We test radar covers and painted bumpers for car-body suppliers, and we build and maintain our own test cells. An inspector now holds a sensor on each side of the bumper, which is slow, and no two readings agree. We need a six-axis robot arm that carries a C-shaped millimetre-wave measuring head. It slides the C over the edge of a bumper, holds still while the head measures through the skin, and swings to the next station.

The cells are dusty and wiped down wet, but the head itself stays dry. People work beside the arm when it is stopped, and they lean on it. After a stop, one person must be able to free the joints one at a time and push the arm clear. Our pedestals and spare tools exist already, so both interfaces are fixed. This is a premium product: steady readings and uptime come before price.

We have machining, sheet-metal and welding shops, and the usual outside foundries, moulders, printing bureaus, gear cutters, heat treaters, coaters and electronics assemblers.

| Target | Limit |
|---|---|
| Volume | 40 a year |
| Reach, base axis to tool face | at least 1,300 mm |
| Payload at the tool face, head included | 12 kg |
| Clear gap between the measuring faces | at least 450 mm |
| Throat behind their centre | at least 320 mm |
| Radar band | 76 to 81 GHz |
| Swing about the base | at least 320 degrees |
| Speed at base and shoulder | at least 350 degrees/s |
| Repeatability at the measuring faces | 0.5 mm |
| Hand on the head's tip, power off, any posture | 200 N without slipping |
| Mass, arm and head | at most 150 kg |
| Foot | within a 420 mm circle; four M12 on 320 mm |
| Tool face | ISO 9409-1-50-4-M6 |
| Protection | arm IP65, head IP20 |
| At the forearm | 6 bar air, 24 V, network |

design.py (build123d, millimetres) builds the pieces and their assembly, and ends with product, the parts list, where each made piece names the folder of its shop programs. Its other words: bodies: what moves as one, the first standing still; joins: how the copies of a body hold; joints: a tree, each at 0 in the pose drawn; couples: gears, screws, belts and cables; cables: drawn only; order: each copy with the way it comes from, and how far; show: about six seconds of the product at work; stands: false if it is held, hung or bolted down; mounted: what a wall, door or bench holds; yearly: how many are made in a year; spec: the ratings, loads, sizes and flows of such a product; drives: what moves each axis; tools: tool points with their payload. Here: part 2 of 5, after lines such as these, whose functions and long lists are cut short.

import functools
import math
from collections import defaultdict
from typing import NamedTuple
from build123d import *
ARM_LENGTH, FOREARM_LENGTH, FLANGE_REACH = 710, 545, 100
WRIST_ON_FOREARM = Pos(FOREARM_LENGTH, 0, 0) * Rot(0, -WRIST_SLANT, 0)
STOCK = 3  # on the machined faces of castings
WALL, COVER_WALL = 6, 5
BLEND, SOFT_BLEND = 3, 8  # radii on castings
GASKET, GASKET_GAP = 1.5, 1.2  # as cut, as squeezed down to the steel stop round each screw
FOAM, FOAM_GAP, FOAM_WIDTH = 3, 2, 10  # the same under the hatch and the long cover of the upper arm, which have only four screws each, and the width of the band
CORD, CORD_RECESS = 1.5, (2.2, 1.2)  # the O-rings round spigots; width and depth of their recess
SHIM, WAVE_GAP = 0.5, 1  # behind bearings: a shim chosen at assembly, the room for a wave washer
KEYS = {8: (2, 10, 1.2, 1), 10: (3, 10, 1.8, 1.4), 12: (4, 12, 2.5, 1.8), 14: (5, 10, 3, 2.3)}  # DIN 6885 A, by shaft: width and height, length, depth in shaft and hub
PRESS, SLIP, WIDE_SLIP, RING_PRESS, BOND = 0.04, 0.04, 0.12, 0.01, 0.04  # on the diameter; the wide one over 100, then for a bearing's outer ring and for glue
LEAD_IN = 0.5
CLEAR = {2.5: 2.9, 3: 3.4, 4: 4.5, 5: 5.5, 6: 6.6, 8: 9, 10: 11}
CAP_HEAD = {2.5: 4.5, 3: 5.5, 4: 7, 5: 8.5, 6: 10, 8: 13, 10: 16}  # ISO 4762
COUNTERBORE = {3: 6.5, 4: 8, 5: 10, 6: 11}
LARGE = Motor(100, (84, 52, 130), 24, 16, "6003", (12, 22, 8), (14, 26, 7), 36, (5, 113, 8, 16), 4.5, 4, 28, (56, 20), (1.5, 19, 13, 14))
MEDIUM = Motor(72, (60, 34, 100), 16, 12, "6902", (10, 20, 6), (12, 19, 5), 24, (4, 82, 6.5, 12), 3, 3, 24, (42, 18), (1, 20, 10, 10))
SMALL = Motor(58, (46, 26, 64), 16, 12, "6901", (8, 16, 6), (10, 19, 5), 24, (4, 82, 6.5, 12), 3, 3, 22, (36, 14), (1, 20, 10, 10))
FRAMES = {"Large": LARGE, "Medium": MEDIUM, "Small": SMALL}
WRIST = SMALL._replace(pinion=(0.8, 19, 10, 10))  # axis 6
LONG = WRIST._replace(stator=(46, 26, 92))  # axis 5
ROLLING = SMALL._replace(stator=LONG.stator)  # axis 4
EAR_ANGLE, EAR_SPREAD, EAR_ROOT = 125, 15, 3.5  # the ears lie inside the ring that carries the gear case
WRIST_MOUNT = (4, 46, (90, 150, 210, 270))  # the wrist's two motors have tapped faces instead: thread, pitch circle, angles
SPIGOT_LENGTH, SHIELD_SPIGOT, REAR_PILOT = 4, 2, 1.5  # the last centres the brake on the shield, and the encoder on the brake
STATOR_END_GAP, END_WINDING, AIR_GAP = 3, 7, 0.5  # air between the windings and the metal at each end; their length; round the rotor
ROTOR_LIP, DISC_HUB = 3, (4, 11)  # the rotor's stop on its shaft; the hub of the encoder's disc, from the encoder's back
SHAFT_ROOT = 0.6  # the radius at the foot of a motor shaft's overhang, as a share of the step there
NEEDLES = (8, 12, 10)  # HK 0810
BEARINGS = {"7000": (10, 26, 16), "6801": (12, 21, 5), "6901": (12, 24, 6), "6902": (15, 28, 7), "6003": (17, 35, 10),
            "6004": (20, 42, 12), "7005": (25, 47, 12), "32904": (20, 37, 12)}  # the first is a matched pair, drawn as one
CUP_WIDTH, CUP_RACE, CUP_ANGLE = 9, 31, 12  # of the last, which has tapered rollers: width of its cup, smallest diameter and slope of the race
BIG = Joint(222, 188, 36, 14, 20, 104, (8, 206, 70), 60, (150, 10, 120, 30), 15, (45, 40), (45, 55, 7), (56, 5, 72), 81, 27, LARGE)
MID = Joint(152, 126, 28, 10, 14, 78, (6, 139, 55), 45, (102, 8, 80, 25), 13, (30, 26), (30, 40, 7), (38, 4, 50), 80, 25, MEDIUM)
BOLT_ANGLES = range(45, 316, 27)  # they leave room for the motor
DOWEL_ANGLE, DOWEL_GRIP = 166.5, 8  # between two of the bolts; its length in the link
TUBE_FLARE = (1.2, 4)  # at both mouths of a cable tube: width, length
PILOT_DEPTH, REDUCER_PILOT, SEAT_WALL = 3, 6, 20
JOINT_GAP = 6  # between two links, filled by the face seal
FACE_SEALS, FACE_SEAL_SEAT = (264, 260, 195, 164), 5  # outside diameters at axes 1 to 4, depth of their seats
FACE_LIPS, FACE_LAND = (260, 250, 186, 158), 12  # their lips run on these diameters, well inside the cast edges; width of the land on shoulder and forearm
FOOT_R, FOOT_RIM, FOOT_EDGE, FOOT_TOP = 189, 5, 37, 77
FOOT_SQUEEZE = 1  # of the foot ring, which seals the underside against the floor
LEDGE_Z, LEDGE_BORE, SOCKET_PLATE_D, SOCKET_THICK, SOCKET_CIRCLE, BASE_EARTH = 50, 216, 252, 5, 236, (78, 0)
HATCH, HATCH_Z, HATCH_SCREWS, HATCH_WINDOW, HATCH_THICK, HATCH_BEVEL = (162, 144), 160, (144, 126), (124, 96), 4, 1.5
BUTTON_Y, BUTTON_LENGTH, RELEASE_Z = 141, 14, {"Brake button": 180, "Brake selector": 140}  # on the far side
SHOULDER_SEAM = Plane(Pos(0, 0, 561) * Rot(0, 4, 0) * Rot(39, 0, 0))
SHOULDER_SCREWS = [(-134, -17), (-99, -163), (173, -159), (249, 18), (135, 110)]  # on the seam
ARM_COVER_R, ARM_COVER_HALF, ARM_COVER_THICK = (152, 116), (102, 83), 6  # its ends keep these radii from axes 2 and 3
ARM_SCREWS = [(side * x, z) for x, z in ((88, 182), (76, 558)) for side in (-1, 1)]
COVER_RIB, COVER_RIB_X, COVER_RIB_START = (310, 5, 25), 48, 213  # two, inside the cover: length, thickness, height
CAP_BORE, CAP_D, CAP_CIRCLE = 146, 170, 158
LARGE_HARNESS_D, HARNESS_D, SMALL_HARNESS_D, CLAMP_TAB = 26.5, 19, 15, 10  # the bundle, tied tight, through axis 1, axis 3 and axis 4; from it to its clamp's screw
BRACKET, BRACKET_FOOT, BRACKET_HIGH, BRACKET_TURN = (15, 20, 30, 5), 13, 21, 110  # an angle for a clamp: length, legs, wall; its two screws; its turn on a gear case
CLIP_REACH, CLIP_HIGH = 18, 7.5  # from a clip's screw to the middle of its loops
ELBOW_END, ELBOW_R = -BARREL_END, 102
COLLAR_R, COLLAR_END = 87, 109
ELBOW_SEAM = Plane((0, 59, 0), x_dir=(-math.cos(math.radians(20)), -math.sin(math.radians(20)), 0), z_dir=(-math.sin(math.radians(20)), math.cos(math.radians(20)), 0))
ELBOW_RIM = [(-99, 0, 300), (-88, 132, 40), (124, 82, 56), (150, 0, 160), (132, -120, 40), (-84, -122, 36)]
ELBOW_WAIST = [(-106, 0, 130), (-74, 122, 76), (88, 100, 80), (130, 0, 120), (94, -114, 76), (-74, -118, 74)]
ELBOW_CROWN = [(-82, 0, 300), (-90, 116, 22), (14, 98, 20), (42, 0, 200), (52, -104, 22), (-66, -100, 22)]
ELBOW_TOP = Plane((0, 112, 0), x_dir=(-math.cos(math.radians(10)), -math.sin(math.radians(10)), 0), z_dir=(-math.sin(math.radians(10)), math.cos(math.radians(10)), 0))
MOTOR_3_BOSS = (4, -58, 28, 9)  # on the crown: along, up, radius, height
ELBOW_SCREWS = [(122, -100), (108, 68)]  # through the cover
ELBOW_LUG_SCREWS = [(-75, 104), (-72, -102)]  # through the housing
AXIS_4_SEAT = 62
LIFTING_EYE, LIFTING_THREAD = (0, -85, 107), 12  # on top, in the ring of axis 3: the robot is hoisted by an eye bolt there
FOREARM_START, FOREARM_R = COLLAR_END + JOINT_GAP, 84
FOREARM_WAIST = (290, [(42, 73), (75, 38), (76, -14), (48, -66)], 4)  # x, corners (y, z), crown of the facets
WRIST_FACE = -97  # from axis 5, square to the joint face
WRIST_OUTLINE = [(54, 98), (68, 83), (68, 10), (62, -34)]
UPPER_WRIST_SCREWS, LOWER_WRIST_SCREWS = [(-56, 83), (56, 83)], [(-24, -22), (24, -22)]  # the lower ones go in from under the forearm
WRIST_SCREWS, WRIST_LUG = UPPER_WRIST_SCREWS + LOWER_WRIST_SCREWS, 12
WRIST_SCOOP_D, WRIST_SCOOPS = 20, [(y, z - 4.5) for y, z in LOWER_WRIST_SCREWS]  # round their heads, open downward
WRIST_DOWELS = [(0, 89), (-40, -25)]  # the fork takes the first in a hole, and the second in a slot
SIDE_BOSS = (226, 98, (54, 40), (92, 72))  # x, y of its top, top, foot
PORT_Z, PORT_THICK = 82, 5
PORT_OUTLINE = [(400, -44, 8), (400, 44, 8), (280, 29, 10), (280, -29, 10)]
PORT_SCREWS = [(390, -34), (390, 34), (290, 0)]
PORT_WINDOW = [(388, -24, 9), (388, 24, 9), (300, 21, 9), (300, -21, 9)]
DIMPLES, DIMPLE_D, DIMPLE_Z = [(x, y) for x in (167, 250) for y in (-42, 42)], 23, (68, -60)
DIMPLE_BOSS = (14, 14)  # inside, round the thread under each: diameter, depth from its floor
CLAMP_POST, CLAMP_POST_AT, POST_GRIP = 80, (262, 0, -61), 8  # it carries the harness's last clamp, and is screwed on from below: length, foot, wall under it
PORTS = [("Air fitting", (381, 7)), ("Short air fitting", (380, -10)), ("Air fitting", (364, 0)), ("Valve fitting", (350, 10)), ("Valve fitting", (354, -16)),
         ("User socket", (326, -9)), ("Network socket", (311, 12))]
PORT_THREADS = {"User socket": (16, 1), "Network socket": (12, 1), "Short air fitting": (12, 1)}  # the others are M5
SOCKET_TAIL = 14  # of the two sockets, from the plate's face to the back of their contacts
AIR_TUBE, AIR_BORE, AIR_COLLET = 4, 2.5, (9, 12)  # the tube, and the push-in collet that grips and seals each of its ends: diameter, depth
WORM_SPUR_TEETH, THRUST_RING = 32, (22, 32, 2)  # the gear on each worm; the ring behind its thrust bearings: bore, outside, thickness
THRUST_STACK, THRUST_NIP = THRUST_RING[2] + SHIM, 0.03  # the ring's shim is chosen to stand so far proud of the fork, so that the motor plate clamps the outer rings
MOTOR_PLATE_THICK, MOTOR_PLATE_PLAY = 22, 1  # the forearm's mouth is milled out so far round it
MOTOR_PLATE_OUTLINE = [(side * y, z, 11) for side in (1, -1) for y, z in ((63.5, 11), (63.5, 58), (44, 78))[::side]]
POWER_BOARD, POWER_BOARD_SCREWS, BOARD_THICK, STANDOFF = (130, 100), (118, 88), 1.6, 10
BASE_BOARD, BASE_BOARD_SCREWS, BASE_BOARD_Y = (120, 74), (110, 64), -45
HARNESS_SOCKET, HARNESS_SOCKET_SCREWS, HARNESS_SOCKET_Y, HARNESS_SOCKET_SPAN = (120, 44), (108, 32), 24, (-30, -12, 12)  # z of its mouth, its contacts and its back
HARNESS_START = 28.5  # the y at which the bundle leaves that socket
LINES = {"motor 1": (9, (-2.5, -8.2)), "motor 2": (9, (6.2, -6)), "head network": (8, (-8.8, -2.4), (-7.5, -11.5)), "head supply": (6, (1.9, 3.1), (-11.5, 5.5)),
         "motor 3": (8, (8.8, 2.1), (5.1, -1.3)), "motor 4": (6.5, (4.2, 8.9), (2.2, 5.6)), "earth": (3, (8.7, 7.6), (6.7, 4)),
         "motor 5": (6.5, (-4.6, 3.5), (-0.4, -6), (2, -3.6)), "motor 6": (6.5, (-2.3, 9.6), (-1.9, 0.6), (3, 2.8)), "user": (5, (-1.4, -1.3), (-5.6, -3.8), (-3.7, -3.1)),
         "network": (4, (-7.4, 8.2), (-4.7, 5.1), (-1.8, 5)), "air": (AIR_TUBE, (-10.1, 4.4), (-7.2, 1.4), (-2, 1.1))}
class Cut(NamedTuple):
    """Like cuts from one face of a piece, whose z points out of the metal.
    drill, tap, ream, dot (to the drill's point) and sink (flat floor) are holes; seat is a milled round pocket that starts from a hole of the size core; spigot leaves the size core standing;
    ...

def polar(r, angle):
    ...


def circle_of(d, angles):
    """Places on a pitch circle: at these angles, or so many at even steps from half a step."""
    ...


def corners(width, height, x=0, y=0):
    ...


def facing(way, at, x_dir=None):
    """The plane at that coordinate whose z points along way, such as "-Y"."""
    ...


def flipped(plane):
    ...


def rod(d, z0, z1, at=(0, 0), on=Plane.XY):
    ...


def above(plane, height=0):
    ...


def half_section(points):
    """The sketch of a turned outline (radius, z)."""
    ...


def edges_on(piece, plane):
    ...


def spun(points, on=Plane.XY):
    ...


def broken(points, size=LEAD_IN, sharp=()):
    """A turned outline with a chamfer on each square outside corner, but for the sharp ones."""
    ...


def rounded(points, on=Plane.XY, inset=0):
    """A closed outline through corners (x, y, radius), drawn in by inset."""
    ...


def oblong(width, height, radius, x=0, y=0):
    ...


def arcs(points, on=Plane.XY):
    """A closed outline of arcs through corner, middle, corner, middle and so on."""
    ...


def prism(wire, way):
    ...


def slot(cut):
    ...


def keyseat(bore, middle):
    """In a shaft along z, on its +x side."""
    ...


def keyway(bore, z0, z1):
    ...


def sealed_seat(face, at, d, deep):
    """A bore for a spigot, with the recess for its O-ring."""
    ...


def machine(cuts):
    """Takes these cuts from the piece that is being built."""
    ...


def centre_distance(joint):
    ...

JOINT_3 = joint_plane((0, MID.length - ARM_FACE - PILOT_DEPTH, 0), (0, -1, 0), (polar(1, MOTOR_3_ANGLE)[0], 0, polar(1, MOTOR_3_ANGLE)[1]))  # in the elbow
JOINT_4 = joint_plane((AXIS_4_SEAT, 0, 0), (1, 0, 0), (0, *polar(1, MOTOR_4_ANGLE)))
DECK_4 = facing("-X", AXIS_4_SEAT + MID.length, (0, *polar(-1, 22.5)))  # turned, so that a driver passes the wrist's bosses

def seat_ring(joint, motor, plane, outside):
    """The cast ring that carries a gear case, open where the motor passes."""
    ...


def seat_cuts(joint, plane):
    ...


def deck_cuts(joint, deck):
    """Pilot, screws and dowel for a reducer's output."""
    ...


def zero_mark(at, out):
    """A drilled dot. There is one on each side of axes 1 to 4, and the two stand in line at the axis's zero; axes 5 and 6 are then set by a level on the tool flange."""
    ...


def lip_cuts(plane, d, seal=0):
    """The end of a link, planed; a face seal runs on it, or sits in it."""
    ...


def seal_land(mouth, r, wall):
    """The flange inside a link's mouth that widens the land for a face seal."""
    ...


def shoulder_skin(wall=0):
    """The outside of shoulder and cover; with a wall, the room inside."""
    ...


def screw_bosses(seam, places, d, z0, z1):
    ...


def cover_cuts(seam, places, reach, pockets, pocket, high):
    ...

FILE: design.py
# ---- elbow and its cover
def elbow_end(y, r):
    """A circle in as many arcs as the other sections have edges."""
    marks = [168, 192, 205, 245, 290, 335, 348, 372, 385, 430, 475, 515, 528]
    return arcs([polar(r, 360 - a) for k in range(12) for a in (marks[k], (marks[k] + marks[k + 1]) / 2)], facing("+Y", y))


@functools.cache
def elbow_skin(wall=0):
    past = bool(wall)
    with BuildPart() as skin:
        loft([Face(elbow_end(ELBOW_END - STOCK - past, ELBOW_R - wall)), Face(rounded(ELBOW_WAIST, facing("+Y", -70), wall)), Face(rounded(ELBOW_RIM, ELBOW_SEAM.offset(STOCK + past), wall))])
        add(rod(2 * COLLAR_R - 2 * wall - 2 * past, AXIS_4_SEAT + 4, COLLAR_END + STOCK + past, on=facing("+X", 0)))
    return skin.part


@functools.cache
def elbow_room():
    with BuildPart() as room:
        add(elbow_skin(WALL))
        add(seat_ring(MID, MEDIUM, JOINT_3, 135).cut(rod(MID.d + 5, 6.5, 90, on=JOINT_4)), mode=Mode.SUBTRACT)  # the two rings meet, and each keeps out of the other's way
        add(seat_ring(MID, ROLLING, JOINT_4, 135).cut(above(JOINT_3, 6.5)), mode=Mode.SUBTRACT)
        add(spun([(ELBOW_R - 10, 10), (ELBOW_R + 20, 10), (ELBOW_R + 20, -20), (ELBOW_R - 1, -20), (ELBOW_R - 10, -9)], facing("-Y", ELBOW_END)), mode=Mode.SUBTRACT)  # lip under the face seal
        add(screw_bosses(ELBOW_SEAM, ELBOW_SCREWS, 24, -16, 20) + screw_bosses(ELBOW_SEAM, ELBOW_LUG_SCREWS, 26, -90, 20), mode=Mode.SUBTRACT)
    return room.part


LUG_THICK = 7
ELBOW_LUGS, LIFTING_FACE = flipped(ELBOW_SEAM.offset(-LUG_THICK)), Plane(LIFTING_EYE, x_dir=(1, 0, 0), z_dir=(0, 0, 1))
ELBOW_CUTS = [*lip_cuts(facing("-Y", ELBOW_END), 2 * ELBOW_R, FACE_SEALS[2]), *seat_cuts(MID, JOINT_3), *lip_cuts(facing("+X", COLLAR_END), 2 * COLLAR_R, FACE_SEALS[3]), *seat_cuts(MID, JOINT_4),
              Cut("face", ELBOW_SEAM, [(-110, -135), (160, 140)], 0, 0, STOCK), Cut("tap", ELBOW_SEAM, ELBOW_SCREWS, 6, 10.5),
              Cut("drill", ELBOW_SEAM, ELBOW_LUG_SCREWS, CLEAR[6], LUG_THICK, through=True), Cut("sink", ELBOW_LUGS, [(x, -y) for x, y in ELBOW_LUG_SCREWS], 16, 0, 110),
              Cut("seat", LIFTING_FACE, [(0, 0)], 31, 0, 8), Cut("tap", LIFTING_FACE, [(0, 0)], LIFTING_THREAD, 21)]
ELBOW_MARKS = [zero_mark((ELBOW_R, ELBOW_END + 5, 0), (1, 0, 0)), zero_mark((COLLAR_END - 5, 0, -COLLAR_R), (0, 0, -1))]


def make_elbow():
    with BuildPart() as elbow:
        add(elbow_skin())
        add(elbow_room(), mode=Mode.SUBTRACT)
        machine(ELBOW_CUTS + ELBOW_MARKS)
    return elbow.part


@functools.cache
def elbow_cover_skin(wall=0):
    x, y, r, high = MOTOR_3_BOSS
    with BuildPart() as skin:
        loft([Face(rounded(ELBOW_RIM, ELBOW_SEAM.offset(GASKET_GAP - STOCK - bool(wall)), wall - 0.2)), Face(rounded(ELBOW_RIM, ELBOW_SEAM.offset(GASKET_GAP + 5 - wall / 2), wall * 1.1)),
              Face(rounded(ELBOW_CROWN, ELBOW_TOP.offset(-wall), wall * 1.1))], ruled=True)
        fillet(edges_on(skin, ELBOW_TOP.offset(-wall)), SOFT_BLEND - wall)
        add(spun([(0, -wall - 2), (r + 9 - wall / 2, -wall - 2), (r - wall / 2, high - wall), (0, high - wall)], Plane(ELBOW_TOP.from_local_coords((x, y, 0)), z_dir=ELBOW_TOP.z_dir)))
        if not wall:
            fillet(skin.edges(Select.NEW) + edges_on(skin, ELBOW_TOP.offset(high)), BLEND)
    return skin.part


@functools.cache
def elbow_cover_room():
    with BuildPart() as room:
        add(elbow_cover_skin(COVER_WALL))
        add(screw_bosses(ELBOW_SEAM, ELBOW_SCREWS + ELBOW_LUG_SCREWS, 26, -20, 70), mode=Mode.SUBTRACT)
    return room.part


ELBOW_COVER_CUTS = cover_cuts(ELBOW_SEAM, ELBOW_SCREWS, [(-110, -135), (160, 140)], ELBOW_SCREWS, 16, 50) + [
    Cut("tap", flipped(ELBOW_SEAM.offset(GASKET_GAP)), [(x, -y) for x, y in ELBOW_LUG_SCREWS], 6, 9.5)]


def make_elbow_cover():
    with BuildPart() as cover:
        add(elbow_cover_skin())
        add(elbow_cover_room(), mode=Mode.SUBTRACT)
        machine(ELBOW_COVER_CUTS)
    return cover.part


# ---- forearm
WRIST_SEAM = Plane(WRIST_ON_FOREARM * Location(facing("+X", WRIST_FACE - GASKET_GAP)))
WRIST_LUGS, PORT_FACE = flipped(WRIST_SEAM.offset(-WRIST_LUG)), facing("+Z", PORT_Z)
CLIP_FACE, CLIP_SCREW = facing("-Y", -SIDE_BOSS[1], (0, 0, 1)), (-9, -SIDE_BOSS[0])  # on the far boss
FOREARM_MOUTH, POST_FOOT = facing("-X", FOREARM_START), Plane(CLAMP_POST_AT, x_dir=(0, 1, 0), z_dir=(0, 0, 1))
POST_SEAT = flipped(POST_FOOT.offset(-POST_GRIP))


def facets(half, crown, on, inset=0):
    """Eight crowned facets through the corners of one side, from the top down, and their mirror image."""
    spots = [Vector(y, z) for y, z in half] + [Vector(-y, z) for y, z in half[::-1]]
    out = [Vector(a.Y - b.Y, b.X - a.X).normalized() for a, b in zip(spots, spots[1:] + spots[:1])]
    spots = [p - (u + v) * inset / (1 + u.dot(v)) for p, u, v in zip(spots, out[-1:] + out, out)]
    return arcs([tuple(p)[:2] for a, b, u in zip(spots, spots[1:] + spots[:1], out) for p in (a, (a + b) / 2 + u * crown * (b - a).length / 60)], on)


@functools.cache
def forearm_skin(wall=0):
    past, (x, half, crown), (at, out, top, foot) = bool(wall), FOREARM_WAIST, SIDE_BOSS
    marks = [62, 22, -18, -58, -122, -162, -202, -242, -298]
    ring = [polar(FOREARM_R - wall, a) for k in range(8) for a in (marks[k], (marks[k] + marks[k + 1]) / 2)]
    with BuildPart() as skin:
        loft([Face(arcs(ring, facing("+X", FOREARM_START - STOCK - past))), Face(facets(half, crown, facing("+X", x), wall)), Face(facets(WRIST_OUTLINE, 0.8, WRIST_SEAM.offset(STOCK + past), wall))])
        if not wall:
            fillet([edge for edge in skin.edges() if edge.length > 2 * FOREARM_R], SOFT_BLEND)
        for side in (1, -1):
            loft([Face(rounded(oblong(w - 1.4 * wall, h - 1.4 * wall, h / 2 - 0.7 * wall - 1, at), facing("-Y", side * y))) for (w, h), y in ((foot, 66 - wall), (top, out - wall))], ruled=True)
            if not wall:
                fillet(skin.edges(Select.NEW), SOFT_BLEND)
                fillet(edges_on(skin, facing("-Y", side * out)), BLEND)
    return skin.part


@functools.cache
def forearm_body():
    with BuildPart() as body:
        add(forearm_skin())
        loft([Face(rounded(PORT_OUTLINE, Plane.XY.offset(z), inset)) for z, inset in ((54, -14), (PORT_Z + STOCK, 0))], ruled=True)
        fillet(body.edges(Select.NEW), 2 * BLEND)
    return body.part


@functools.cache
def forearm_room():
    hub, way = MID.output[0] / 2 + 6, MID.tube[0] / 2 + 2
    with BuildPart() as room:
        add(forearm_skin(COVER_WALL))
        add(spun([(way, PILOT_DEPTH), (hub, PILOT_DEPTH), (hub + 4, 0), (FOREARM_R + 5, 0), (FOREARM_R + 5, -9), (hub + 4, -9), (hub, -MID.deck), (way, -MID.deck)], DECK_4), mode=Mode.SUBTRACT)
        add(seal_land(FOREARM_MOUTH, FOREARM_R, COVER_WALL), mode=Mode.SUBTRACT)
        for d, deep in ((DIMPLE_D + 2 * COVER_WALL, COVER_WALL), DIMPLE_BOSS):
            add([rod(d, *sorted((z - side * deep, z + side * 30)), p) for p in DIMPLES for z, side in zip(DIMPLE_Z, (1, -1))], mode=Mode.SUBTRACT)
        add(screw_bosses(WRIST_SEAM, UPPER_WRIST_SCREWS, 18, -22, 10) + screw_bosses(WRIST_SEAM, WRIST_SCOOPS, WRIST_SCOOP_D + 8, -115, 10) + screw_bosses(WRIST_SEAM, WRIST_DOWELS, 16, -14, 10), mode=Mode.SUBTRACT)
        add(screw_bosses(PORT_FACE, PORT_SCREWS[2:], 12, -13, 0) + screw_bosses(CLIP_FACE, [CLIP_SCREW], 10, -11, 0) + screw_bosses(POST_FOOT, [(0, 0)], 22, -15, 0), mode=Mode.SUBTRACT)
        add(prism(rounded(PORT_WINDOW, Plane.XY.offset(40)), (0, 0, PORT_Z + STOCK + 4 - 40)))
    return room.part


FOREARM_CUTS = [*lip_cuts(FOREARM_MOUTH, 2 * FOREARM_R), *deck_cuts(MID, DECK_4),
                Cut("face", WRIST_SEAM, [(-75, -42), (75, 105)], 0, 0, STOCK), Cut("tap", WRIST_SEAM, UPPER_WRIST_SCREWS, 6, 14), Cut("ream", WRIST_SEAM, WRIST_DOWELS, 6, 10),
                Cut("drill", WRIST_SEAM, LOWER_WRIST_SCREWS, CLEAR[6], WRIST_LUG, through=True), Cut("sink", WRIST_LUGS, [(y, -z) for y, z in WRIST_SCOOPS], WRIST_SCOOP_D, 0, 95),
                Cut("face", PORT_FACE, [(270, -50), (410, 50)], 0, 0, STOCK), Cut("tap", PORT_FACE, PORT_SCREWS, 5, 7.2), Cut("tap", CLIP_FACE, [CLIP_SCREW], 4, 6.5),
                *(cut for way, z in zip(("+Z", "-Z"), DIMPLE_Z) for cut in (Cut("sink", facing(way, z), DIMPLES, DIMPLE_D, 0, 22), Cut("tap", facing(way, z), DIMPLES, 6, 8))),
                Cut("sink", POST_SEAT, [(0, 0)], 12, 0, 7), Cut("drill", POST_SEAT, [(0, 0)], CLEAR[5], POST_GRIP, through=True)]
FOREARM_MARKS = [zero_mark((FOREARM_START + 5, 0, 0.5 - FOREARM_R), (0, 0, -1))]


def forearm_mouth():
    return rounded(MOTOR_PLATE_OUTLINE, WRIST_SEAM, -MOTOR_PLATE_PLAY)


def make_forearm():
    with BuildPart() as forearm:
        add(forearm_body())
        add(forearm_room(), mode=Mode.SUBTRACT)
        machine(FOREARM_CUTS + FOREARM_MARKS)
        extrude(Face(forearm_mouth()), MOTOR_PLATE_THICK, dir=-WRIST_SEAM.z_dir, mode=Mode.SUBTRACT)
    return forearm.part


# ================================================================ plates, caps and gaskets of the arm
def flat(outline, thick, holes=(), windows=()):
    """A piece cut from sheet, lying on z = 0: outline, round holes (place, diameter) and windows."""
    with BuildPart() as piece:
        extrude(Face(outline), thick, dir=(0, 0, 1))
        for window in windows:
            extrude(Face(window), thick, dir=(0, 0, 1), mode=Mode.SUBTRACT)
        for at, d in holes:
            with Locations((*at, thick)):
                Hole(d / 2)
    return piece.part


def ring(d):
    return Wire.make_circle(d / 2)


def all_of(places, d):
    return [(p, d) for p in places]


def eyes(places, thread):
    """The holes of a gasket, each of which keeps its stop captive."""
    return all_of(places, 2 * thread - 0.2)


def hatch_blank():
    return flat(rounded(oblong(*HATCH, 8)), HATCH_THICK, all_of(corners(*HATCH_SCREWS), CLEAR[6]))


def make_hatch():
    with BuildPart() as hatch:
        add(hatch_blank())
        chamfer(hatch.faces().sort_by(Axis.Z)[-1].outer_wire().edges(), HATCH_BEVEL)
    return hatch.part


def make_hatch_gasket():
    return lobed_gasket(*(rounded(oblong(*HATCH, 8), inset=inset) for inset in (0, FOAM_WIDTH)), corners(*HATCH_SCREWS), 22, thick=FOAM)


def make_foot_ring():
    return flat(ring(2 * FOOT_R + 1), FOOT_RIM + FOOT_SQUEEZE, windows=[ring(2 * FOOT_R - 10.4)])


BRACKET_TOP, BRACKET_BACK = Plane((BRACKET[0] / 2, BRACKET_FOOT, BRACKET[3])), Plane((BRACKET[0] / 2, 0, BRACKET_HIGH), x_dir=(1, 0, 0), z_dir=(0, -1, 0))
BRACKET_CUTS = [Cut("drill", BRACKET_TOP, [(0, 0)], CLEAR[4], BRACKET[3], through=True), Cut("tap", BRACKET_BACK, [(0, 0)], 5, BRACKET[3], through=True)]


def make_clamp_bracket():
    length, foot, upright, wall = BRACKET
    with BuildPart() as bracket:
        with BuildSketch(Plane.YZ):
            Rectangle(foot, wall, align=Align.MIN)
            Rectangle(wall, upright, align=Align.MIN)
        extrude(amount=length)
        machine(BRACKET_CUTS)
    return bracket.part


def beside(d):
    """Where a bracket stands, if a harness of that size runs along z."""
    return Pos(d / 2 + CLAMP_TAB - BRACKET[0] / 2, d / 2 + 1.5)


def bracket_screw(at, d):
    return tuple((at * beside(d) * Location(BRACKET_TOP)).position)[:2]


SOCKET_PLATE_CUTS = [Cut("tap", Plane.XY.offset(SOCKET_THICK), places, thread, SOCKET_THICK, through=True) for thread, places in (
    (3, corners(*BASE_BOARD_SCREWS, 0, BASE_BOARD_Y)), (4, corners(*HARNESS_SOCKET_SCREWS, 0, HARNESS_SOCKET_Y) + [bracket_screw(Pos(0, HARNESS_START), LARGE_HARNESS_D)]), (5, [BASE_EARTH]))]


def make_socket_plate():
    with BuildPart() as plate:
        add(flat(ring(SOCKET_PLATE_D), SOCKET_THICK, all_of(circle_of(SOCKET_CIRCLE, 4), CLEAR[5]), [rounded(oblong(HARNESS_SOCKET[0] - 28, HARNESS_SOCKET[1] - 6, 3, 0, HARNESS_SOCKET_Y))]))
        machine(SOCKET_PLATE_CUTS)
    return plate.part


def lobed_gasket(outside, inside, screws, lobe, dowels=(), thick=GASKET):
    """A band between two outlines, with an eye at each screw and dowel."""
    with BuildPart() as gasket:
        with BuildSketch():
            add(Face(inside))
            with Locations(*screws, *dowels):
                Circle(lobe / 2, mode=Mode.SUBTRACT)
        window = extrude(amount=thick, mode=Mode.PRIVATE)
        add(flat(outside, thick, eyes(screws, 6) + all_of(dowels, CLEAR[6])))
        add(window.solids().sort_by(SortBy.VOLUME)[-1], mode=Mode.SUBTRACT)
    return gasket.part


def seam_outline(skin, seam, inset):
    """The line in which the seam's plane meets the skin, drawn in."""
    cut = seam.to_local_coords(skin.intersect(Face.make_rect(900, 900, seam))[0]).outer_wire()
    spots = [cut.position_at(k / 48) for k in range(48)]
    turn = math.copysign(1, sum(a.cross(b).Z for a, b in zip(spots, spots[1:] + spots[:1])))
    return arcs([tuple(b + Vector(a.Y - c.Y, c.X - a.X).normalized() * turn * inset)[:2] for a, b, c in zip(spots[-1:] + spots, spots, spots[1:] + spots[:1])])


def make_shoulder_gasket():
    return lobed_gasket(*(seam_outline(shoulder_skin(), SHOULDER_SEAM, inset) for inset in (-0.2, 8)), SHOULDER_SCREWS, 22)


def make_elbow_gasket():
    return lobed_gasket(rounded(ELBOW_RIM, inset=-0.2), rounded(ELBOW_RIM, inset=7), ELBOW_SCREWS + ELBOW_LUG_SCREWS, 24)

def make_wrist_gasket():
    return lobed_gasket(*(facets(WRIST_OUTLINE, 0.8, Plane.XY, inset) for inset in (0, COVER_WALL - MOTOR_PLATE_PLAY)), WRIST_SCREWS, 21, WRIST_DOWELS)


def arm_cover_outline(inset=0):
    """Straight sides, and hollow ends that clear the shoulder and the elbow."""
    (r0, r1), (x0, x1) = [r + inset for r in ARM_COVER_R], [x - inset for x in ARM_COVER_HALF]
    z0, z1 = math.sqrt(r0 ** 2 - x0 ** 2), ARM_LENGTH - math.sqrt(r1 ** 2 - x1 ** 2)
    return Wire([Edge.make_three_point_arc((-x0, z0), (0, r0), (x0, z0)), Edge.make_line((x0, z0), (x1, z1)),
                 Edge.make_three_point_arc((x1, z1), (0, ARM_LENGTH - r1), (-x1, z1)), Edge.make_line((-x1, z1), (-x0, z0))])


ARM_COVER_BEVEL, ARM_NOTCH_FLOOR = 2.5, 3


def arm_notch(x, z):
    side = math.copysign(1, x)
    return [(x - side * 20, z, 11), (x + side * 40, z - 46, 0), (x + side * 40, z + 46, 0)]


def make_arm_cover():
    with BuildPart() as cover:
        extrude(Face(arm_cover_outline()), ARM_COVER_THICK, dir=(0, 0, 1))
        chamfer(cover.faces().sort_by(Axis.Z)[-1].edges(), ARM_COVER_BEVEL)
        for x, z in ARM_SCREWS:
            extrude(Face(rounded(arm_notch(x, z), Plane.XY.offset(ARM_NOTCH_FLOOR))), ARM_COVER_THICK, dir=(0, 0, 1), mode=Mode.SUBTRACT)
        machine(ARM_COVER_CUTS)
    return cover.part


ARM_COVER_CUTS = [Cut("drill", Plane.XY.offset(ARM_NOTCH_FLOOR), ARM_SCREWS, CLEAR[6], ARM_NOTCH_FLOOR, through=True)]


def make_arm_gasket():
    return lobed_gasket(arm_cover_outline(0.5), arm_cover_outline(0.5 + FOAM_WIDTH), ARM_SCREWS, 24, thick=FOAM)


def make_cover_rib():  # it keeps the cover flat on its gasket between the screws
    with BuildPart() as rib:
        Box(*COVER_RIB, align=(Align.MIN, Align.CENTER, Align.CENTER))
    return rib.part


def turned(outline, cuts=()):
    with BuildPart() as piece:
        revolve(half_section(outline), Axis.Z)
        machine(cuts)
    return piece.part


ARM_CAP = [(0, 2), (CAP_BORE / 2 - 6, 2), (CAP_BORE / 2 - 4, 0), (CAP_D / 2, 0), (CAP_D / 2, 3), (CAP_D / 2 - 1, 4), (CAP_BORE / 2, 4), (CAP_BORE / 2 - 8, 7), (0, 7)]
ARM_CAP_CUTS = [Cut("drill", Plane.XY.offset(4), circle_of(CAP_CIRCLE, 4), CLEAR[4], 4, through=True)]


def make_arm_cap():
    return turned(ARM_CAP, ARM_CAP_CUTS)


def make_cap_gasket():
    return flat(ring(CAP_D), GASKET, eyes(circle_of(CAP_CIRCLE, 4), 4), [ring(CAP_BORE)])


PORT_PLATE_CUTS = [Cut("tap", Plane.XY.offset(PORT_THICK), [at for name, at in PORTS if PORT_THREADS.get(name, (5, 0)) == thread], thread[0], PORT_THICK, through=True, pitch=thread[1])
                   for thread in sorted({(5, 0), *PORT_THREADS.values()})]


def make_port_plate():
    with BuildPart() as plate:
        add(flat(rounded(PORT_OUTLINE, inset=1), PORT_THICK, all_of(PORT_SCREWS, CLEAR[5])))
        machine(PORT_PLATE_CUTS)
    return plate.part


def make_port_gasket():
    return flat(rounded(PORT_OUTLINE, inset=1), GASKET, eyes(PORT_SCREWS, 5), [rounded(PORT_WINDOW)])


# ================================================================ gears
BACKLASH = 0.08


def tooth(module, teeth, backlash):
    """An involute tooth of 20 degrees: its root radius, the radii at which its flank begins and ends, and its half angle at any radius."""
    pitch, pressure = module * teeth / 2, math.radians(20)
    base, root = pitch * math.cos(pressure), pitch - 1.25 * module
    involute = lambda a: math.tan(a) - a
    half = lambda r: math.degrees(math.pi / 2 / teeth - backlash / 2 / pitch + involute(pressure) - involute(math.acos(min(base / r, 1))))
    return root, max(base, root), pitch + module, half


def gear_outline(module, teeth, on=Plane.XY):
    """The first tooth points along x."""
    root, low, tip, half = tooth(module, teeth, BACKLASH)
    edges = []
    for k in range(teeth):
        spot = lambda r, side, k=k: on.from_local_coords((*polar(r, 360 * k / teeth + side * half(r)), 0))
        edges += [Edge.make_three_point_arc(*(spot(r, side) for r in (low, (low + tip) / 2, tip))) for side in (-1, 1)]
        edges += [Edge.make_line(spot(root, side), spot(low, side)) for side in (-1, 1) if low > root]
        edges += [Edge.make_line(spot(tip, -1), spot(tip, 1)), Edge.make_line(spot(root, 1), spot(root, -1, k + 1))]
    return Wire(edges)


def gear(outline, module, teeth, z0, z1, cuts=()):
    """A turned blank with spur teeth cut from z0 to z1."""
    with BuildPart() as piece:
        revolve(half_section(outline), Axis.Z)
        extrude(Face(Wire.make_circle(module * teeth, Plane.XY.offset(z0)), [gear_outline(module, teeth, Plane.XY.offset(z0))]), z1 - z0, dir=(0, 0, 1), mode=Mode.SUBTRACT)
        machine(cuts)
    return piece.part


PINION_HUB = 2
SPURS = {f"{size} pinion": (*motor.pinion[:3], motor.shaft[0], PINION_HUB) for size, motor in (*FRAMES.items(), ("Wrist", WRIST))}  # module, teeth, width, bore, length of the hub
SPURS["Worm spur gear"] = (WRIST.pinion[0], WORM_SPUR_TEETH, WRIST.pinion[2], WRIST.shaft[0], PINION_HUB + THRUST_STACK)


def spur_outline(module, teeth, width, bore, neck):
    r, tip, hub = bore / 2, module * (teeth / 2 + 1), bore / 2 + KEYS[bore][3] + 1.5
    return [(r, -neck + LEAD_IN), (r + LEAD_IN, -neck), (hub, -neck), (hub, 0), (tip + 0.02, 0), (tip + 0.02, width), (r, width)]


def spur(name):
    module, teeth, width, bore, neck = SPURS[name]
    with BuildPart() as piece:
        add(gear(spur_outline(*SPURS[name]), module, teeth, 0, width))
        add(keyway(bore, -neck, width), mode=Mode.SUBTRACT)
    return piece.part


def make_large_pinion():
    return spur("Large pinion")


def make_medium_pinion():
    return spur("Medium pinion")


def make_small_pinion():
    return spur("Small pinion")


def make_wrist_pinion():
    return spur("Wrist pinion")


def make_worm_spur_gear():
    return spur("Worm spur gear")


def wheel_span(joint):
    width, start = joint.motor.pinion[2:]
    return start + 1, start + width - 1


def wheel_outline(joint):
    (z0, z1), module, (pilot, thread, circle) = wheel_span(joint), joint.motor.pinion[0], joint.hub
    tip, rim, bore = module * (joint.wheel / 2 + 1) + 0.02, module * (joint.wheel / 2 - 6), (pilot + SLIP) / 2
    return [(bore, z1 - thread), (rim - 1, z1 - thread), (rim, z0), (tip, z0), (tip, z1), (bore + LEAD_IN, z1), (bore, z1 - LEAD_IN)]


def wheel_cuts(joint):
    pilot, thread, circle = joint.hub
    return [Cut("drill", Plane.XY.offset(wheel_span(joint)[1]), circle_of(circle, 4), CLEAR[thread], thread, through=True)]


def input_wheel(joint):
    return gear(wheel_outline(joint), joint.motor.pinion[0], joint.wheel, *wheel_span(joint), wheel_cuts(joint))


def make_large_input_wheel():
    return input_wheel(BIG)


def make_small_input_wheel():
    return input_wheel(MID)


# ================================================================ motors
def motor_stations(motor):
    """Along the motor: the stator's front, the housing's end, the shield's back, the brake's back, the encoder's back."""
    end = -motor.front - motor.stator[2] - 2 * STATOR_END_GAP - SHIELD_SPIGOT
    back = end - motor.shield
    return -motor.front - STATOR_END_GAP, end, back, back - motor.brake, back - motor.brake - motor.encoder[1]


def tie_circle(motor):
    return circle_of((motor.d + motor.stator[0]) / 2, 4)


def lead_hole(motor):
    """Where the stator's leads pass shield and brake."""
    return 0, (motor.stator[0] - motor.lead) / 2 - 2


def brake_room(motor):
    """The radius of the brake's recess, which holds its disc and sits on the shield's pilot."""
    return lead_hole(motor)[1] - motor.lead / 2 - 1.5


def encoder_room(motor):
    """The radius of the encoder's recess, which sits on the brake's pilot."""
    return motor.encoder[0] / 2 - 7.5


def rotor_span(motor):
    top = motor_stations(motor)[0]
    return top - motor.stator[2] + END_WINDING, top - END_WINDING


def tie_length(motor):
    return 5 * math.ceil((motor.brake + motor.shield + 2 * motor.screw) / 5)


def ear_screws(motor):
    return circle_of(motor.mount[1], [side * EAR_ANGLE + spread for side in (1, -1) for spread in (-EAR_SPREAD, EAR_SPREAD)])


def ears(motor):
    """The mounting face: a collar, and an ear for each pair of screws."""
    margin, collar = motor.mount[0] + 1, motor.d / 2 + 0.25
    out, across = (length + margin for length in polar(motor.mount[1] / 2, EAR_SPREAD))
    with BuildSketch() as face:
        Circle(collar)
        for side in (1, -1):
            RectangleRounded(out, 2 * across, margin, rotation=side * EAR_ANGLE, align=(Align.MIN, Align.CENTER))
        fillet([v for v in face.vertices() if abs(math.hypot(v.X, v.Y) - collar) < 0.01 and abs(v.Y) > 1], EAR_ROOT)
    return face.sketch


def motor_housing_outline(motor, eared=True):
    (stator, end, *_), (_, seat, width), r, room = motor_stations(motor), BEARINGS[motor.bearing], motor.d / 2, motor.stator[0] / 2 + 0.03
    seal_floor, bearing_floor, neck, ring_r = SPIGOT_LENGTH - motor.seal[2], width - motor.front, motor.seal[1] / 2 - 2.5, (seat - RING_PRESS) / 2
    thread, circle, thick, _ = motor.mount
    front = [(circle / 2 + thread + 2, 0), (circle / 2 + thread + 2, -thick), (r, -thick)] if eared else [(r, 0)]
    return broken([(neck, seal_floor), (motor.seal[1] / 2, seal_floor), (motor.seal[1] / 2, SPIGOT_LENGTH), ((motor.spigot - SLIP) / 2, SPIGOT_LENGTH), ((motor.spigot - SLIP) / 2, 0), *front, (r, end),
                   (room, end), (room, stator), (room - 1, stator), (room - 1, -motor.front), (ring_r, -motor.front), (ring_r, bearing_floor), (seat / 2 - 2, bearing_floor), (seat / 2 - 2, bearing_floor + 1), (neck, bearing_floor + 1)],
                  sharp=[(neck, bearing_floor + 1)])


def motor_housing_cuts(motor, eared=True):
    end, (thread, _, thick, _) = motor_stations(motor)[1], motor.mount
    return [Cut("drill", Plane.XY, ear_screws(motor), CLEAR[thread], thick, through=True) if eared else Cut("tap", Plane.XY, circle_of(*WRIST_MOUNT[1:]), WRIST_MOUNT[0], 10),
            Cut("tap", facing("-Z", end), tie_circle(motor), motor.screw, tie_length(motor) - motor.brake - motor.shield + 1.5)]


def shield_outline(motor):
    (_, end, back, *_), (_, seat, width), r, spigot = motor_stations(motor), BEARINGS[motor.bearing], motor.d / 2, motor.stator[0] / 2
    top, floor = end + SHIELD_SPIGOT, end + SHIELD_SPIGOT - width - WAVE_GAP  # the outer ring slides, and a wave washer preloads it
    pilot = brake_room(motor) - SLIP / 2
    return broken([(seat / 2 - 2, back - REAR_PILOT), (pilot, back - REAR_PILOT), (pilot, back), (r, back), (r, end), (spigot, end), (spigot, top), ((seat + SLIP / 2) / 2, top), ((seat + SLIP / 2) / 2, floor), (seat / 2 - 2, floor)])


def shield_cuts(motor):
    back = facing("-Z", motor_stations(motor)[2])
    return [Cut("drill", back, tie_circle(motor), CLEAR[motor.screw], motor.shield, through=True),
            Cut("drill", back, [(0, -lead_hole(motor)[1])], motor.lead + 1, motor.shield + SHIELD_SPIGOT, through=True)]


def motor_shaft_outline(motor):
    (_, end, back, brake, encoder), (bore, _, width), (nose, middle, tail) = motor_stations(motor), BEARINGS[motor.bearing], motor.shaft
    teeth, start = motor.pinion[2:]
    steps = [(nose + PRESS / 2, start + teeth), (motor.seal[0], start - PINION_HUB), (bore + 0.01, width - motor.front + 0.5), (middle - 2, -motor.front), (middle, -motor.front - STATOR_END_GAP),
             (middle - 2, rotor_span(motor)[0] + ROTOR_LIP), (bore + 0.01, end + SHIELD_SPIGOT), brake_seat(motor)[::2], (tail + 2.5, back - 12), (tail - BOND, encoder + DISC_HUB[1]), (0, encoder + DISC_HUB[0])]
    return shaft_outline(steps)


def shaft_root(motor):
    """The corner in front of the bearing, where the pinion bends the shaft most: radius and z, and the radius of its fillet."""
    bore, _, width = BEARINGS[motor.bearing]
    return motor.seal[0] / 2, width - motor.front + 0.5, round(SHAFT_ROOT * (bore - motor.seal[0]) / 2, 1)


def motor_shaft(motor):
    r, z, radius = shaft_root(motor)
    with BuildPart() as shaft:
        revolve(half_section(motor_shaft_outline(motor)), Axis.Z)
        fillet(min(edges_on(shaft, Plane.XY.offset(z)), key=lambda edge: edge.length if edge.is_closed else math.inf), radius)
        machine([pinion_key(motor)])
    return shaft.part


def pinion_key(motor):
    width, start = motor.pinion[2:]
    return keyseat(motor.shaft[0], start + (width - PINION_HUB) / 2)


def brake_seat(motor):
    """The knurled seat of the brake's hub: diameter, from, to."""
    back = motor_stations(motor)[2]
    return motor.seal[0] + PRESS / 2, back - 11, back - 1


def shaft_outline(steps, size=0.3):
    """A solid shaft from its steps (diameter, where it begins); the last step is its end."""
    points = [(0, steps[0][1])] + [(d / 2, z) for (d, z0), (_, z1) in zip(steps, steps[1:]) for z in (z0, z1)] + [(0, steps[-1][1])]
    return broken(points, size)


def motor_housing(motor):
    with BuildPart() as housing:
        revolve(half_section(motor_housing_outline(motor)), Axis.Z)
        with BuildSketch():
            Circle(motor.mount[1])
            add(ears(motor), mode=Mode.SUBTRACT)
        extrude(amount=-motor.mount[2], mode=Mode.SUBTRACT)
        machine(motor_housing_cuts(motor))
    return housing.part


def make_wrist_motor_housing():
    return turned(motor_housing_outline(WRIST, eared=False), motor_housing_cuts(WRIST, eared=False))


def make_long_motor_housing():
    return turned(motor_housing_outline(LONG, eared=False), motor_housing_cuts(LONG, eared=False))


def make_large_motor_housing():
    return motor_housing(LARGE)


def make_medium_motor_housing():
    return motor_housing(MEDIUM)


def make_small_motor_housing():
    return motor_housing(ROLLING)


def make_large_motor_shield():
    return turned(shield_outline(LARGE), shield_cuts(LARGE))


def make_medium_motor_shield():
    return turned(shield_outline(MEDIUM), shield_cuts(MEDIUM))


def make_small_motor_shield():
    return turned(shield_outline(SMALL), shield_cuts(SMALL))


def make_large_motor_shaft():
    return motor_shaft(LARGE)


def make_medium_motor_shaft():
    return motor_shaft(MEDIUM)


def make_small_motor_shaft():
    return motor_shaft(SMALL)


def make_long_motor_shaft():
    return motor_shaft(LONG)


def sleeve(bore, outside, z0, z1):
    return [(bore / 2, z0), (outside / 2, z0), (outside / 2, z1), (bore / 2, z1)]


def make_stator(motor):
    """Laminations and end windings; the front ones are potted to full size, and the rear ones stand clear of the housing."""
    (outside, bore, length), top, (rear, front) = motor.stator, motor_stations(motor)[0], rotor_span(motor)
    r, inner, low = outside / 2, bore / 2, top - length
    return turned([(inner + 2, low), (r - STATOR_END_GAP, low), (r - STATOR_END_GAP, rear), (r, rear), (r, top), (inner + 2, top), (inner + 2, front), (inner, front), (inner, rear), (inner + 2, rear)])


def make_rotor(motor):
    """The lip at its rear stops on a step of the shaft."""
    (rear, front), r, bore = rotor_span(motor), motor.stator[1] / 2 - AIR_GAP, (motor.shaft[1] + BOND) / 2
    return turned([(bore - 0.9, rear), (r, rear), (r, front), (bore + LEAD_IN, front), (bore, front - LEAD_IN), (bore, rear + ROTOR_LIP), (bore - 0.9, rear + ROTOR_LIP)])


def encoder_screws(motor):
    return circle_of(motor.encoder[0] - 8, (0, 180))


def brake_cuts(motor):
    back = facing("-Z", motor_stations(motor)[3])
    return [Cut("drill", back, tie_circle(motor), CLEAR[motor.screw], motor.brake, through=True), Cut("drill", back, [(0, -lead_hole(motor)[1])], motor.lead + 1, motor.brake, through=True),
            Cut("tap", back, encoder_screws(motor), 3, 8.5)]


def make_brake(motor):
    (_, _, front, back, _), r, bore, disc, pilot = motor_stations(motor), motor.d / 2, motor.seal[0] / 2 + 1, brake_room(motor), encoder_room(motor) - SLIP / 2
    return turned([(bore, back - REAR_PILOT), (pilot - LEAD_IN, back - REAR_PILOT), (pilot, back - REAR_PILOT + LEAD_IN), (pilot, back), (r - 1, back), (r, back + 1), (r, front),
                   (disc, front), (disc, front - 11), (bore, front - 11)], brake_cuts(motor))


def make_brake_disc(motor):
    front, hub, r = motor_stations(motor)[2], motor.seal[0] / 2, brake_room(motor) - 0.5
    return turned([(hub, front - 10.8), (r, front - 10.8), (r, front - 7), (hub + 4, front - 7), (hub + 4, front - 1), (hub, front - 1)])


PLUG = (13, 20, 12)  # the socket for the hybrid cable, on the side of the encoder: out, across, along the motor


def make_encoder(motor):
    (*_, front, back), r = motor_stations(motor), motor.encoder[0] / 2
    with BuildPart() as encoder:
        revolve(half_section([(0, back), (r - 1, back), (r, back + 1), (r, front), (encoder_room(motor), front), (encoder_room(motor), back + 3), (0, back + 3)]), Axis.Z)
        with Locations((3.5 - r, 0, back + 1)):
            Box(*PLUG, align=(Align.MAX, Align.CENTER, Align.MIN))
        machine([Cut("drill", facing("-Z", back), encoder_screws(motor), CLEAR[3], motor.encoder[1])])
    return encoder.part


def make_encoder_disc(motor):
    (back, front), hub, r = (motor_stations(motor)[4] + z for z in DISC_HUB), motor.shaft[2] / 2, encoder_room(motor) - 0.5
    return turned([(hub, back), (r, back), (r, back + 2), (hub + 2.5, back + 2), (hub + 2.5, front), (hub, front)])


# ================================================================ reducer cartridges
KEEPER_ANGLES, TUBE_GRIP = (112.5, 247.5), 14


def gear_case_outline(joint):
    seal_floor, r, pilot = joint.floor - joint.seal[2], (joint.d - WIDE_SLIP) / 2, (joint.body + WIDE_SLIP) / 2
    return broken([(joint.tube[0] / 2 + 1.5, 0), (r, 0), (r, joint.case), (pilot, joint.case), (pilot, joint.floor),
                   (joint.seal[1] / 2, joint.floor), (joint.seal[1] / 2, seal_floor), (joint.tube[0] / 2 + 1.5, seal_floor)])


def motor_screws(joint):
    return [(centre_distance(joint) + x, y) for x, y in ear_screws(joint.motor)]


def oil_plug(joint):
    return -joint.body / 2 + 14, 0


def harness_size(joint):
    return LARGE_HARNESS_D if joint == BIG else HARNESS_D


def gear_case_cuts(joint):
    top, back, (thread, _, thick, length) = Plane.XY.offset(joint.case), facing("-Z", 0), joint.motor.mount
    keepers = circle_of(joint.bolts[1], KEEPER_ANGLES)
    return [*sealed_seat(back, (centre_distance(joint), 0), joint.motor.spigot, joint.floor + 0.5), Cut("tap", back, motor_screws(joint), thread, length - thick + 1.3),
            Cut("drill", top, circle_of(joint.bolts[1], BOLT_ANGLES), CLEAR[joint.bolts[0]], joint.case, through=True), Cut("ream", top, circle_of(joint.bolts[1], [DOWEL_ANGLE]), 6, joint.case, through=True),
            Cut("sink", back, keepers, COUNTERBORE[4], joint.case - 12), Cut("drill", back, keepers, CLEAR[4], joint.case, through=True),
            Cut("tap", back, [oil_plug(joint)], 8, joint.floor, through=True), Cut("tap", back, [bracket_screw(Rot(0, 0, BRACKET_TURN), harness_size(joint))], 4, 6.3)]


def make_large_gear_case():
    return turned(gear_case_outline(BIG), gear_case_cuts(BIG))


def make_small_gear_case():
    return turned(gear_case_outline(MID), gear_case_cuts(MID))


def cable_tube_outline(joint):
    bore, r, (wide, long), back, front = joint.tube[1] / 2, (joint.tube[0] - BOND) / 2, TUBE_FLARE, 0.5, joint.length
    return [(bore + wide, back), (r - 0.3, back), (r, back + 0.3), (r, front - 0.3), (r - 0.3, front), (bore + wide, front), (bore, front - long), (bore, back + long)]


def make_large_cable_tube():
    return turned(cable_tube_outline(BIG))


def make_small_cable_tube():
    return turned(cable_tube_outline(MID))


def reducer_case_cuts(joint):
    face = Plane.XY.offset(joint.case + joint.flange)
    return [Cut("drill", face, circle_of(joint.bolts[1], BOLT_ANGLES), CLEAR[joint.bolts[0]], joint.flange, through=True), Cut("ream", face, circle_of(joint.bolts[1], [DOWEL_ANGLE]), 6, joint.flange, through=True),
            Cut("tap", facing("-Z", joint.case), circle_of(joint.bolts[1], KEEPER_ANGLES), 4, 9.5)]


def make_reducer_case(joint):
    """The pin ring, with the outer races of the two main bearings; its pilot has a groove for the O-ring."""
    r, bore, back, front = joint.body / 2, joint.output[0] / 2 + 0.04, joint.case - REDUCER_PILOT, joint.length - 6
    return turned([(bore, back), (r - 0.5, back), (r, back + 0.5), (r, back + 1.6), (r - 1.6, back + 1.6), (r - 1.6, back + 4.4), (r, back + 4.4), (r, joint.case), (joint.d / 2 - 0.5, joint.case), (joint.d / 2 - 0.5, joint.case + joint.flange),
                   (r - 2, joint.case + joint.flange), (r - 2, front - 2), (r - 4, front), (bore, front), (bore, front - 12), (bore + 4, front - 12), (bore + 4, back + 12), (bore, back + 12)], reducer_case_cuts(joint))


def reducer_output_cuts(joint):
    face, (_, thread, circle, length) = Plane.XY.offset(joint.length), joint.output
    return [Cut("tap", face, circle_of(circle, 8), thread, length - joint.deck + 2), Cut("drill", face, [(circle / 2, 0)], 6, 10)]


def input_flange(joint):
    """Radius and end of the flange on the reducer's input shaft."""
    return joint.hub[2] / 2 + joint.hub[1] + 1, joint.case + 6


def make_reducer_output(joint):
    r, back, front, (flange, end), shaft = joint.output[0] / 2, joint.case - REDUCER_PILOT, joint.length - 6, input_flange(joint), joint.hub[0] / 2 + 2.04
    return turned([(flange + 1, back), (r, back), (r, back + 12.1), (r + 3.9, back + 12.1), (r + 3.9, front - 12.1), (r, front - 12.1), (r, joint.length - 0.5), (r - 0.5, joint.length), (joint.tube[0] / 2, joint.length),
                   (joint.tube[0] / 2, joint.length - TUBE_GRIP), (shaft, joint.length - TUBE_GRIP), (shaft, end + 20.1), (shaft + 3, end + 20.1), (shaft + 3, end + 9.9), (shaft, end + 9.9), (shaft, end + 0.1), (flange + 1, end + 0.1)], reducer_output_cuts(joint))


def reducer_input_cuts(joint):
    return [Cut("tap", facing("-Z", wheel_span(joint)[1]), circle_of(joint.hub[2], 4), joint.hub[1], 9.5)]


def make_reducer_input(joint):
    """The hollow eccentric shaft."""
    bore, pilot, face, (flange, end) = joint.tube[0] / 2 + 1, joint.hub[0] / 2, wheel_span(joint)[1], input_flange(joint)
    return turned([(bore, face - joint.hub[1]), (pilot, face - joint.hub[1]), (pilot, face), (flange, face), (flange, end), (pilot + 2, end), (pilot + 2, end + 10), (pilot + 4.9, end + 10), (pilot + 4.9, end + 20), (pilot + 2, end + 20),
                   (pilot + 2, joint.length - TUBE_GRIP - 1), (bore, joint.length - TUBE_GRIP - 1)], reducer_input_cuts(joint))


# ================================================================ standard parts
def hexagon_socket(af, top, deep):
    return prism(Wire.make_polygon([(*p, top) for p in circle_of(af / math.cos(math.radians(30)), 6)]), (0, 0, -deep))


def shank(d, length):
    return [(0, -length), (0.39 * d, -length), (d / 2, -length + 0.11 * d), (d / 2, 0)]


def make_cap_screw(d, length):
    with BuildPart() as screw:
        revolve(half_section(shank(d, length) + [(CAP_HEAD[d] / 2, 0), (CAP_HEAD[d] / 2, 0.9 * d), (CAP_HEAD[d] / 2 - 0.09 * d, d), (0, d)]), Axis.Z)
        add(hexagon_socket({3: 2.5, 4: 3, 5: 4, 6: 5, 8: 6, 10: 8}[d], d, 0.55 * d), mode=Mode.SUBTRACT)
    return screw.part


def make_button_screw(d, length):
    r, high = {3: 5.7, 4: 7.6, 5: 9.5, 6: 10.5}[d] / 2, 0.55 * d
    with BuildPart() as screw:
        with BuildSketch(Plane.XZ):
            with BuildLine():
                Polyline((0.41 * r, high), (0, high), *shank(d, length), (r, 0), (r, 0.15 * high))
                ThreePointArc((r, 0.15 * high), (0.75 * r, 0.68 * high), (0.41 * r, high))
            make_face()
        revolve(axis=Axis.Z)
        add(hexagon_socket({3: 2, 4: 2.5, 5: 3, 6: 4}[d], high, 0.6 * high), mode=Mode.SUBTRACT)
    return screw.part


def make_oil_plug():
    with BuildPart() as plug:
        revolve(half_section(shank(8, 8) + [(0, 0)]), Axis.Z)
        add(hexagon_socket(4, 0, 3), mode=Mode.SUBTRACT)
    return plug.part


def make_dowel(d, length):
    return turned(shaft_outline([(d, 0), (0, length)], 0.6))


def race(name, play):
    bore, outside, width = BEARINGS[name]
    r, deep, near, far = bore / 2 + 0.16 * (outside - bore) + play, 0.06 * (outside - bore), 0.3 * width + play, 0.7 * width - play
    return [(r, 0), (r, near), (r - deep, near), (r - deep, far), (r, far), (r, width)]


def make_inner_ring(name):
    bore, _, width = BEARINGS[name]
    return turned([(bore / 2, 0), *race(name, 0), (bore / 2, width)])


def make_outer_ring(name):  # the balls are drawn as a ridge in it, which runs in the inner ring's groove
    _, outside, width = BEARINGS[name]
    return turned([(outside / 2, 0), *race(name, 0.05), (outside / 2, width)])


def cup_race(z):
    """Its radius, so far from the cone's back."""
    return CUP_RACE / 2 + (BEARINGS["32904"][2] - z) * math.tan(math.radians(CUP_ANGLE))


def make_cone():  # rollers and cage are drawn as one with it
    bore, _, width = BEARINGS["32904"]
    r, near, far = bore / 2, width - CUP_WIDTH, width - 1
    return turned([(r, 0), (r + 4, 0), (r + 4, near), *((cup_race(z) - 0.04, z) for z in (near, far)), (r + 2.5, far), (r + 2.5, width), (r, width)])


def make_cup():
    _, outside, width = BEARINGS["32904"]
    near = width - CUP_WIDTH
    return turned([(cup_race(near), near), (outside / 2, near), (outside / 2, width), (cup_race(width), width)])


def make_lip_seal(bore, outside, width):
    r, lip = outside / 2 + 0.1, bore / 2  # the rubber case is oversize
    return turned([(lip + 1, 0), (r, 0), (r, width), (r - 1.2, width), (r - 1.2, 1.5), (lip + 2, 1.5), (lip + 1.8, width - 1), (lip + 0.6, width - 1), (lip - 0.1, width - 2)])


def make_face_seal(axis):
    """Its lip leans outward, so that a jet of water presses it on."""
    r, lip, top = FACE_SEALS[axis - 1] / 2 + 0.1, FACE_LIPS[axis - 1] / 2, JOINT_GAP + 0.8
    return turned([(r - 3.5, -FACE_SEAL_SEAT), (r, -FACE_SEAL_SEAT), (r, 2.5), (lip - 1, 3), (lip + 0.5, top), (lip - 0.5, top), (lip - 3.5, 2.5), (lip - 3.5, 1), (r - 3.5, 0.5)])


def make_o_ring(joint):
    with BuildPart() as seal:
        Torus(joint.body / 2 - 0.8, 1)
    return seal.part


def make_spigot_ring(d):
    with BuildPart() as seal:
        Torus((d + CORD) / 2, CORD / 2)
    return seal.part


def make_washer(bore, outside, thick):
    return turned(sleeve(bore, outside, 0, thick))


def make_wave_washer(seat):
    """Strip of 0.3 in two waves, drawn a little into the faces that it presses."""
    r, strip = seat / 2 - 0.3, 0.3
    with BuildPart() as washer:
        with BuildSketch(Plane.XZ):
            with BuildLine():
                for z in (0, strip):
                    ThreePointArc((-r, z - 0.2), (0, z + WAVE_GAP + 0.1 - strip), (r, z - 0.2))
                for x in (-r, r):
                    Line((x, -0.2), (x, strip - 0.2))
            make_face()
        extrude(amount=r, both=True)
        revolve(half_section(sleeve(0.76 * seat, 2 * r - 0.1, -1, 2)), Axis.Z, mode=Mode.INTERSECT)
    return washer.part


def make_needle_bearing():  # cup and needles are drawn as one sleeve
    bore, outside, width = NEEDLES
    return turned(sleeve(bore + 0.03, outside, 0, width))


def make_lock_nut():
    with BuildPart() as nut:
        with BuildSketch():
            RegularPolygon(5, 6, major_radius=False)
        extrude(amount=5.2)
        revolve(half_section([(0, 5.2), (4.7, 5.2), (4, 7), (0, 7)]), Axis.Z)
        add(rod(WORM_THREAD, 0, 7), mode=Mode.SUBTRACT)
    return nut.part


def make_key(bore):
    """It lies in the keyseat of a shaft along z, whose middle is the origin."""
    seat = keyseat(bore, 0)
    with BuildPart() as key:
        extrude(Face(slot(seat)).moved(Pos(-seat.deep, 0, 0)), seat.d, dir=(1, 0, 0))
    return key.part


def make_fitting(name):
    """Push-in air fittings, spare ones blanked or self-sealing, and round sockets; the thread points to -z. The short one is a bulkhead union, with a collet at each end."""
    thread, union = PORT_THREADS.get(name, (5, 0))[0] / 2, name == "Short air fitting"
    tail, r = (7 + AIR_COLLET[1], AIR_COLLET[0] / 2) if union else (SOCKET_TAIL, thread - 1.5)
    back = [(0, -tail), (r, -tail), (r, -7)] if name in PORT_THREADS else [(0, -4), (AIR_BORE / 2, -4), (AIR_BORE / 2, -7)]
    across, outline = {"Air fitting": (10, [(5, 5), (5, 19), (3.5, 20), (3.5, 23), (1.5, 23), (1.5, 32), (2.6, 33), (2.6, 36), (0, 36)]),
                       "Short air fitting": (14, [(4.4, 5), (4.4, 15), (3, 16), (3, 19), (0, 19)]),
                       "Valve fitting": (11, [(5.4, 5), (5.4, 29), (4, 31), (4, 34), (0, 34)]),
                       "User socket": (19, [(8.5, 5), (8.5, 16), (11, 16), (11, 30), (9, 33), (0, 33)]),
                       "Network socket": (14, [(6, 5), (6, 18), (4.2, 18), (4.2, 12), (0, 12)])}[name]
    with BuildPart() as fitting:
        revolve(half_section(back + [(thread, -7), (thread, 5)] + outline), Axis.Z)
        with BuildSketch():
            RegularPolygon(across / 2, 6, major_radius=False)
        extrude(amount=5)
        if union:
            add([rod(AIR_TUBE, -tail, -7), rod(AIR_BORE, -7, 7), rod(AIR_TUBE, 7, tail)], mode=Mode.SUBTRACT)
    return fitting.part


AIR_CONTACT = (LINES["air"][1][0], LINES["air"][1][1] + HARNESS_START - HARNESS_SOCKET_Y)


def make_brake_button():
    return turned([(0, 3 - BUTTON_LENGTH), (2, 3 - BUTTON_LENGTH), (2, -BUTTON_LENGTH), (6, -BUTTON_LENGTH), (6, 0), (8.5, 0), (8.5, 2), (7, 3.5), (5, 3.5), (5, 4.5), (0, 5)])


def make_brake_selector():
    with BuildPart() as selector:
        revolve(half_section([(0, 3 - BUTTON_LENGTH), (2.5, 3 - BUTTON_LENGTH), (2.5, -BUTTON_LENGTH), (6, -BUTTON_LENGTH), (6, 0), (9, 0), (9, 4), (0, 4)]), Axis.Z)
        with BuildSketch(Plane.XY.offset(4)):
            SlotOverall(17, 4, rotation=90)
        extrude(amount=7)
    return selector.part


def make_harness_socket():
    """A rectangular hybrid socket: its flange lies under z = 0 and its insert reaches up through the plate."""
    mouth, contacts, back = HARNESS_SOCKET_SPAN
    with BuildPart() as socket:
        with BuildSketch():
            RectangleRounded(*HARNESS_SOCKET, 4)
            with Locations(*corners(*HARNESS_SOCKET_SCREWS)):
                Circle(CLEAR[4] / 2, mode=Mode.SUBTRACT)
        extrude(amount=-4)
        with BuildSketch(Plane.XY.offset(mouth)):
            RectangleRounded(HARNESS_SOCKET[0] - 29, HARNESS_SOCKET[1] - 7, 3)
        extrude(amount=back - mouth)
        with BuildSketch(Plane.XY.offset(mouth)):
            RectangleRounded(HARNESS_SOCKET[0] - 35, HARNESS_SOCKET[1] - 13, 2)
        extrude(amount=contacts - mouth, mode=Mode.SUBTRACT)
        add([rod(AIR_BORE, contacts, back, AIR_CONTACT), rod(AIR_TUBE, back - AIR_COLLET[1], back, AIR_CONTACT)], mode=Mode.SUBTRACT)
    return socket.part


def make_spacer_bolt():
    """Hexagon spacer, M3 inside and outside."""
    with BuildPart() as spacer:
        with BuildSketch():
            RegularPolygon(2.75, 6, major_radius=False)
        extrude(amount=STANDOFF)
        add(rod(3, -5, 0))
        add(rod(3, STANDOFF - 7, STANDOFF), mode=Mode.SUBTRACT)
    return spacer.part


def make_cable_clip():
    """A saddle with two ties round the head's two cables; its screw is at the origin."""
    with BuildPart() as clip:
        with Locations((9, 0, 0)):
            Box(30, 40, 3, align=(Align.CENTER, Align.CENTER, Align.MIN))
        for y in (-16, 12):
            with BuildSketch(Plane.XZ.offset(y)):
                with Locations((CLIP_REACH, CLIP_HIGH)):
                    SlotOverall(22, 12)
                    SlotOverall(19, 9, mode=Mode.SUBTRACT)
            extrude(amount=4)
        add(rod(CLEAR[4], 0, 3), mode=Mode.SUBTRACT)
    return clip.part

def make_clamp_post():
    """Hexagon spacer, M5 inside at both ends."""
    with BuildPart() as post:
        with BuildSketch():
            RegularPolygon(5, 6, major_radius=False)
        extrude(amount=CLAMP_POST)
        machine(CLAMP_POST_CUTS)
    return post.part


CLAMP_POST_CUTS = [Cut("tap", face, [(0, 0)], 5, 10) for face in (facing("-Z", 0), facing("+Z", CLAMP_POST))]
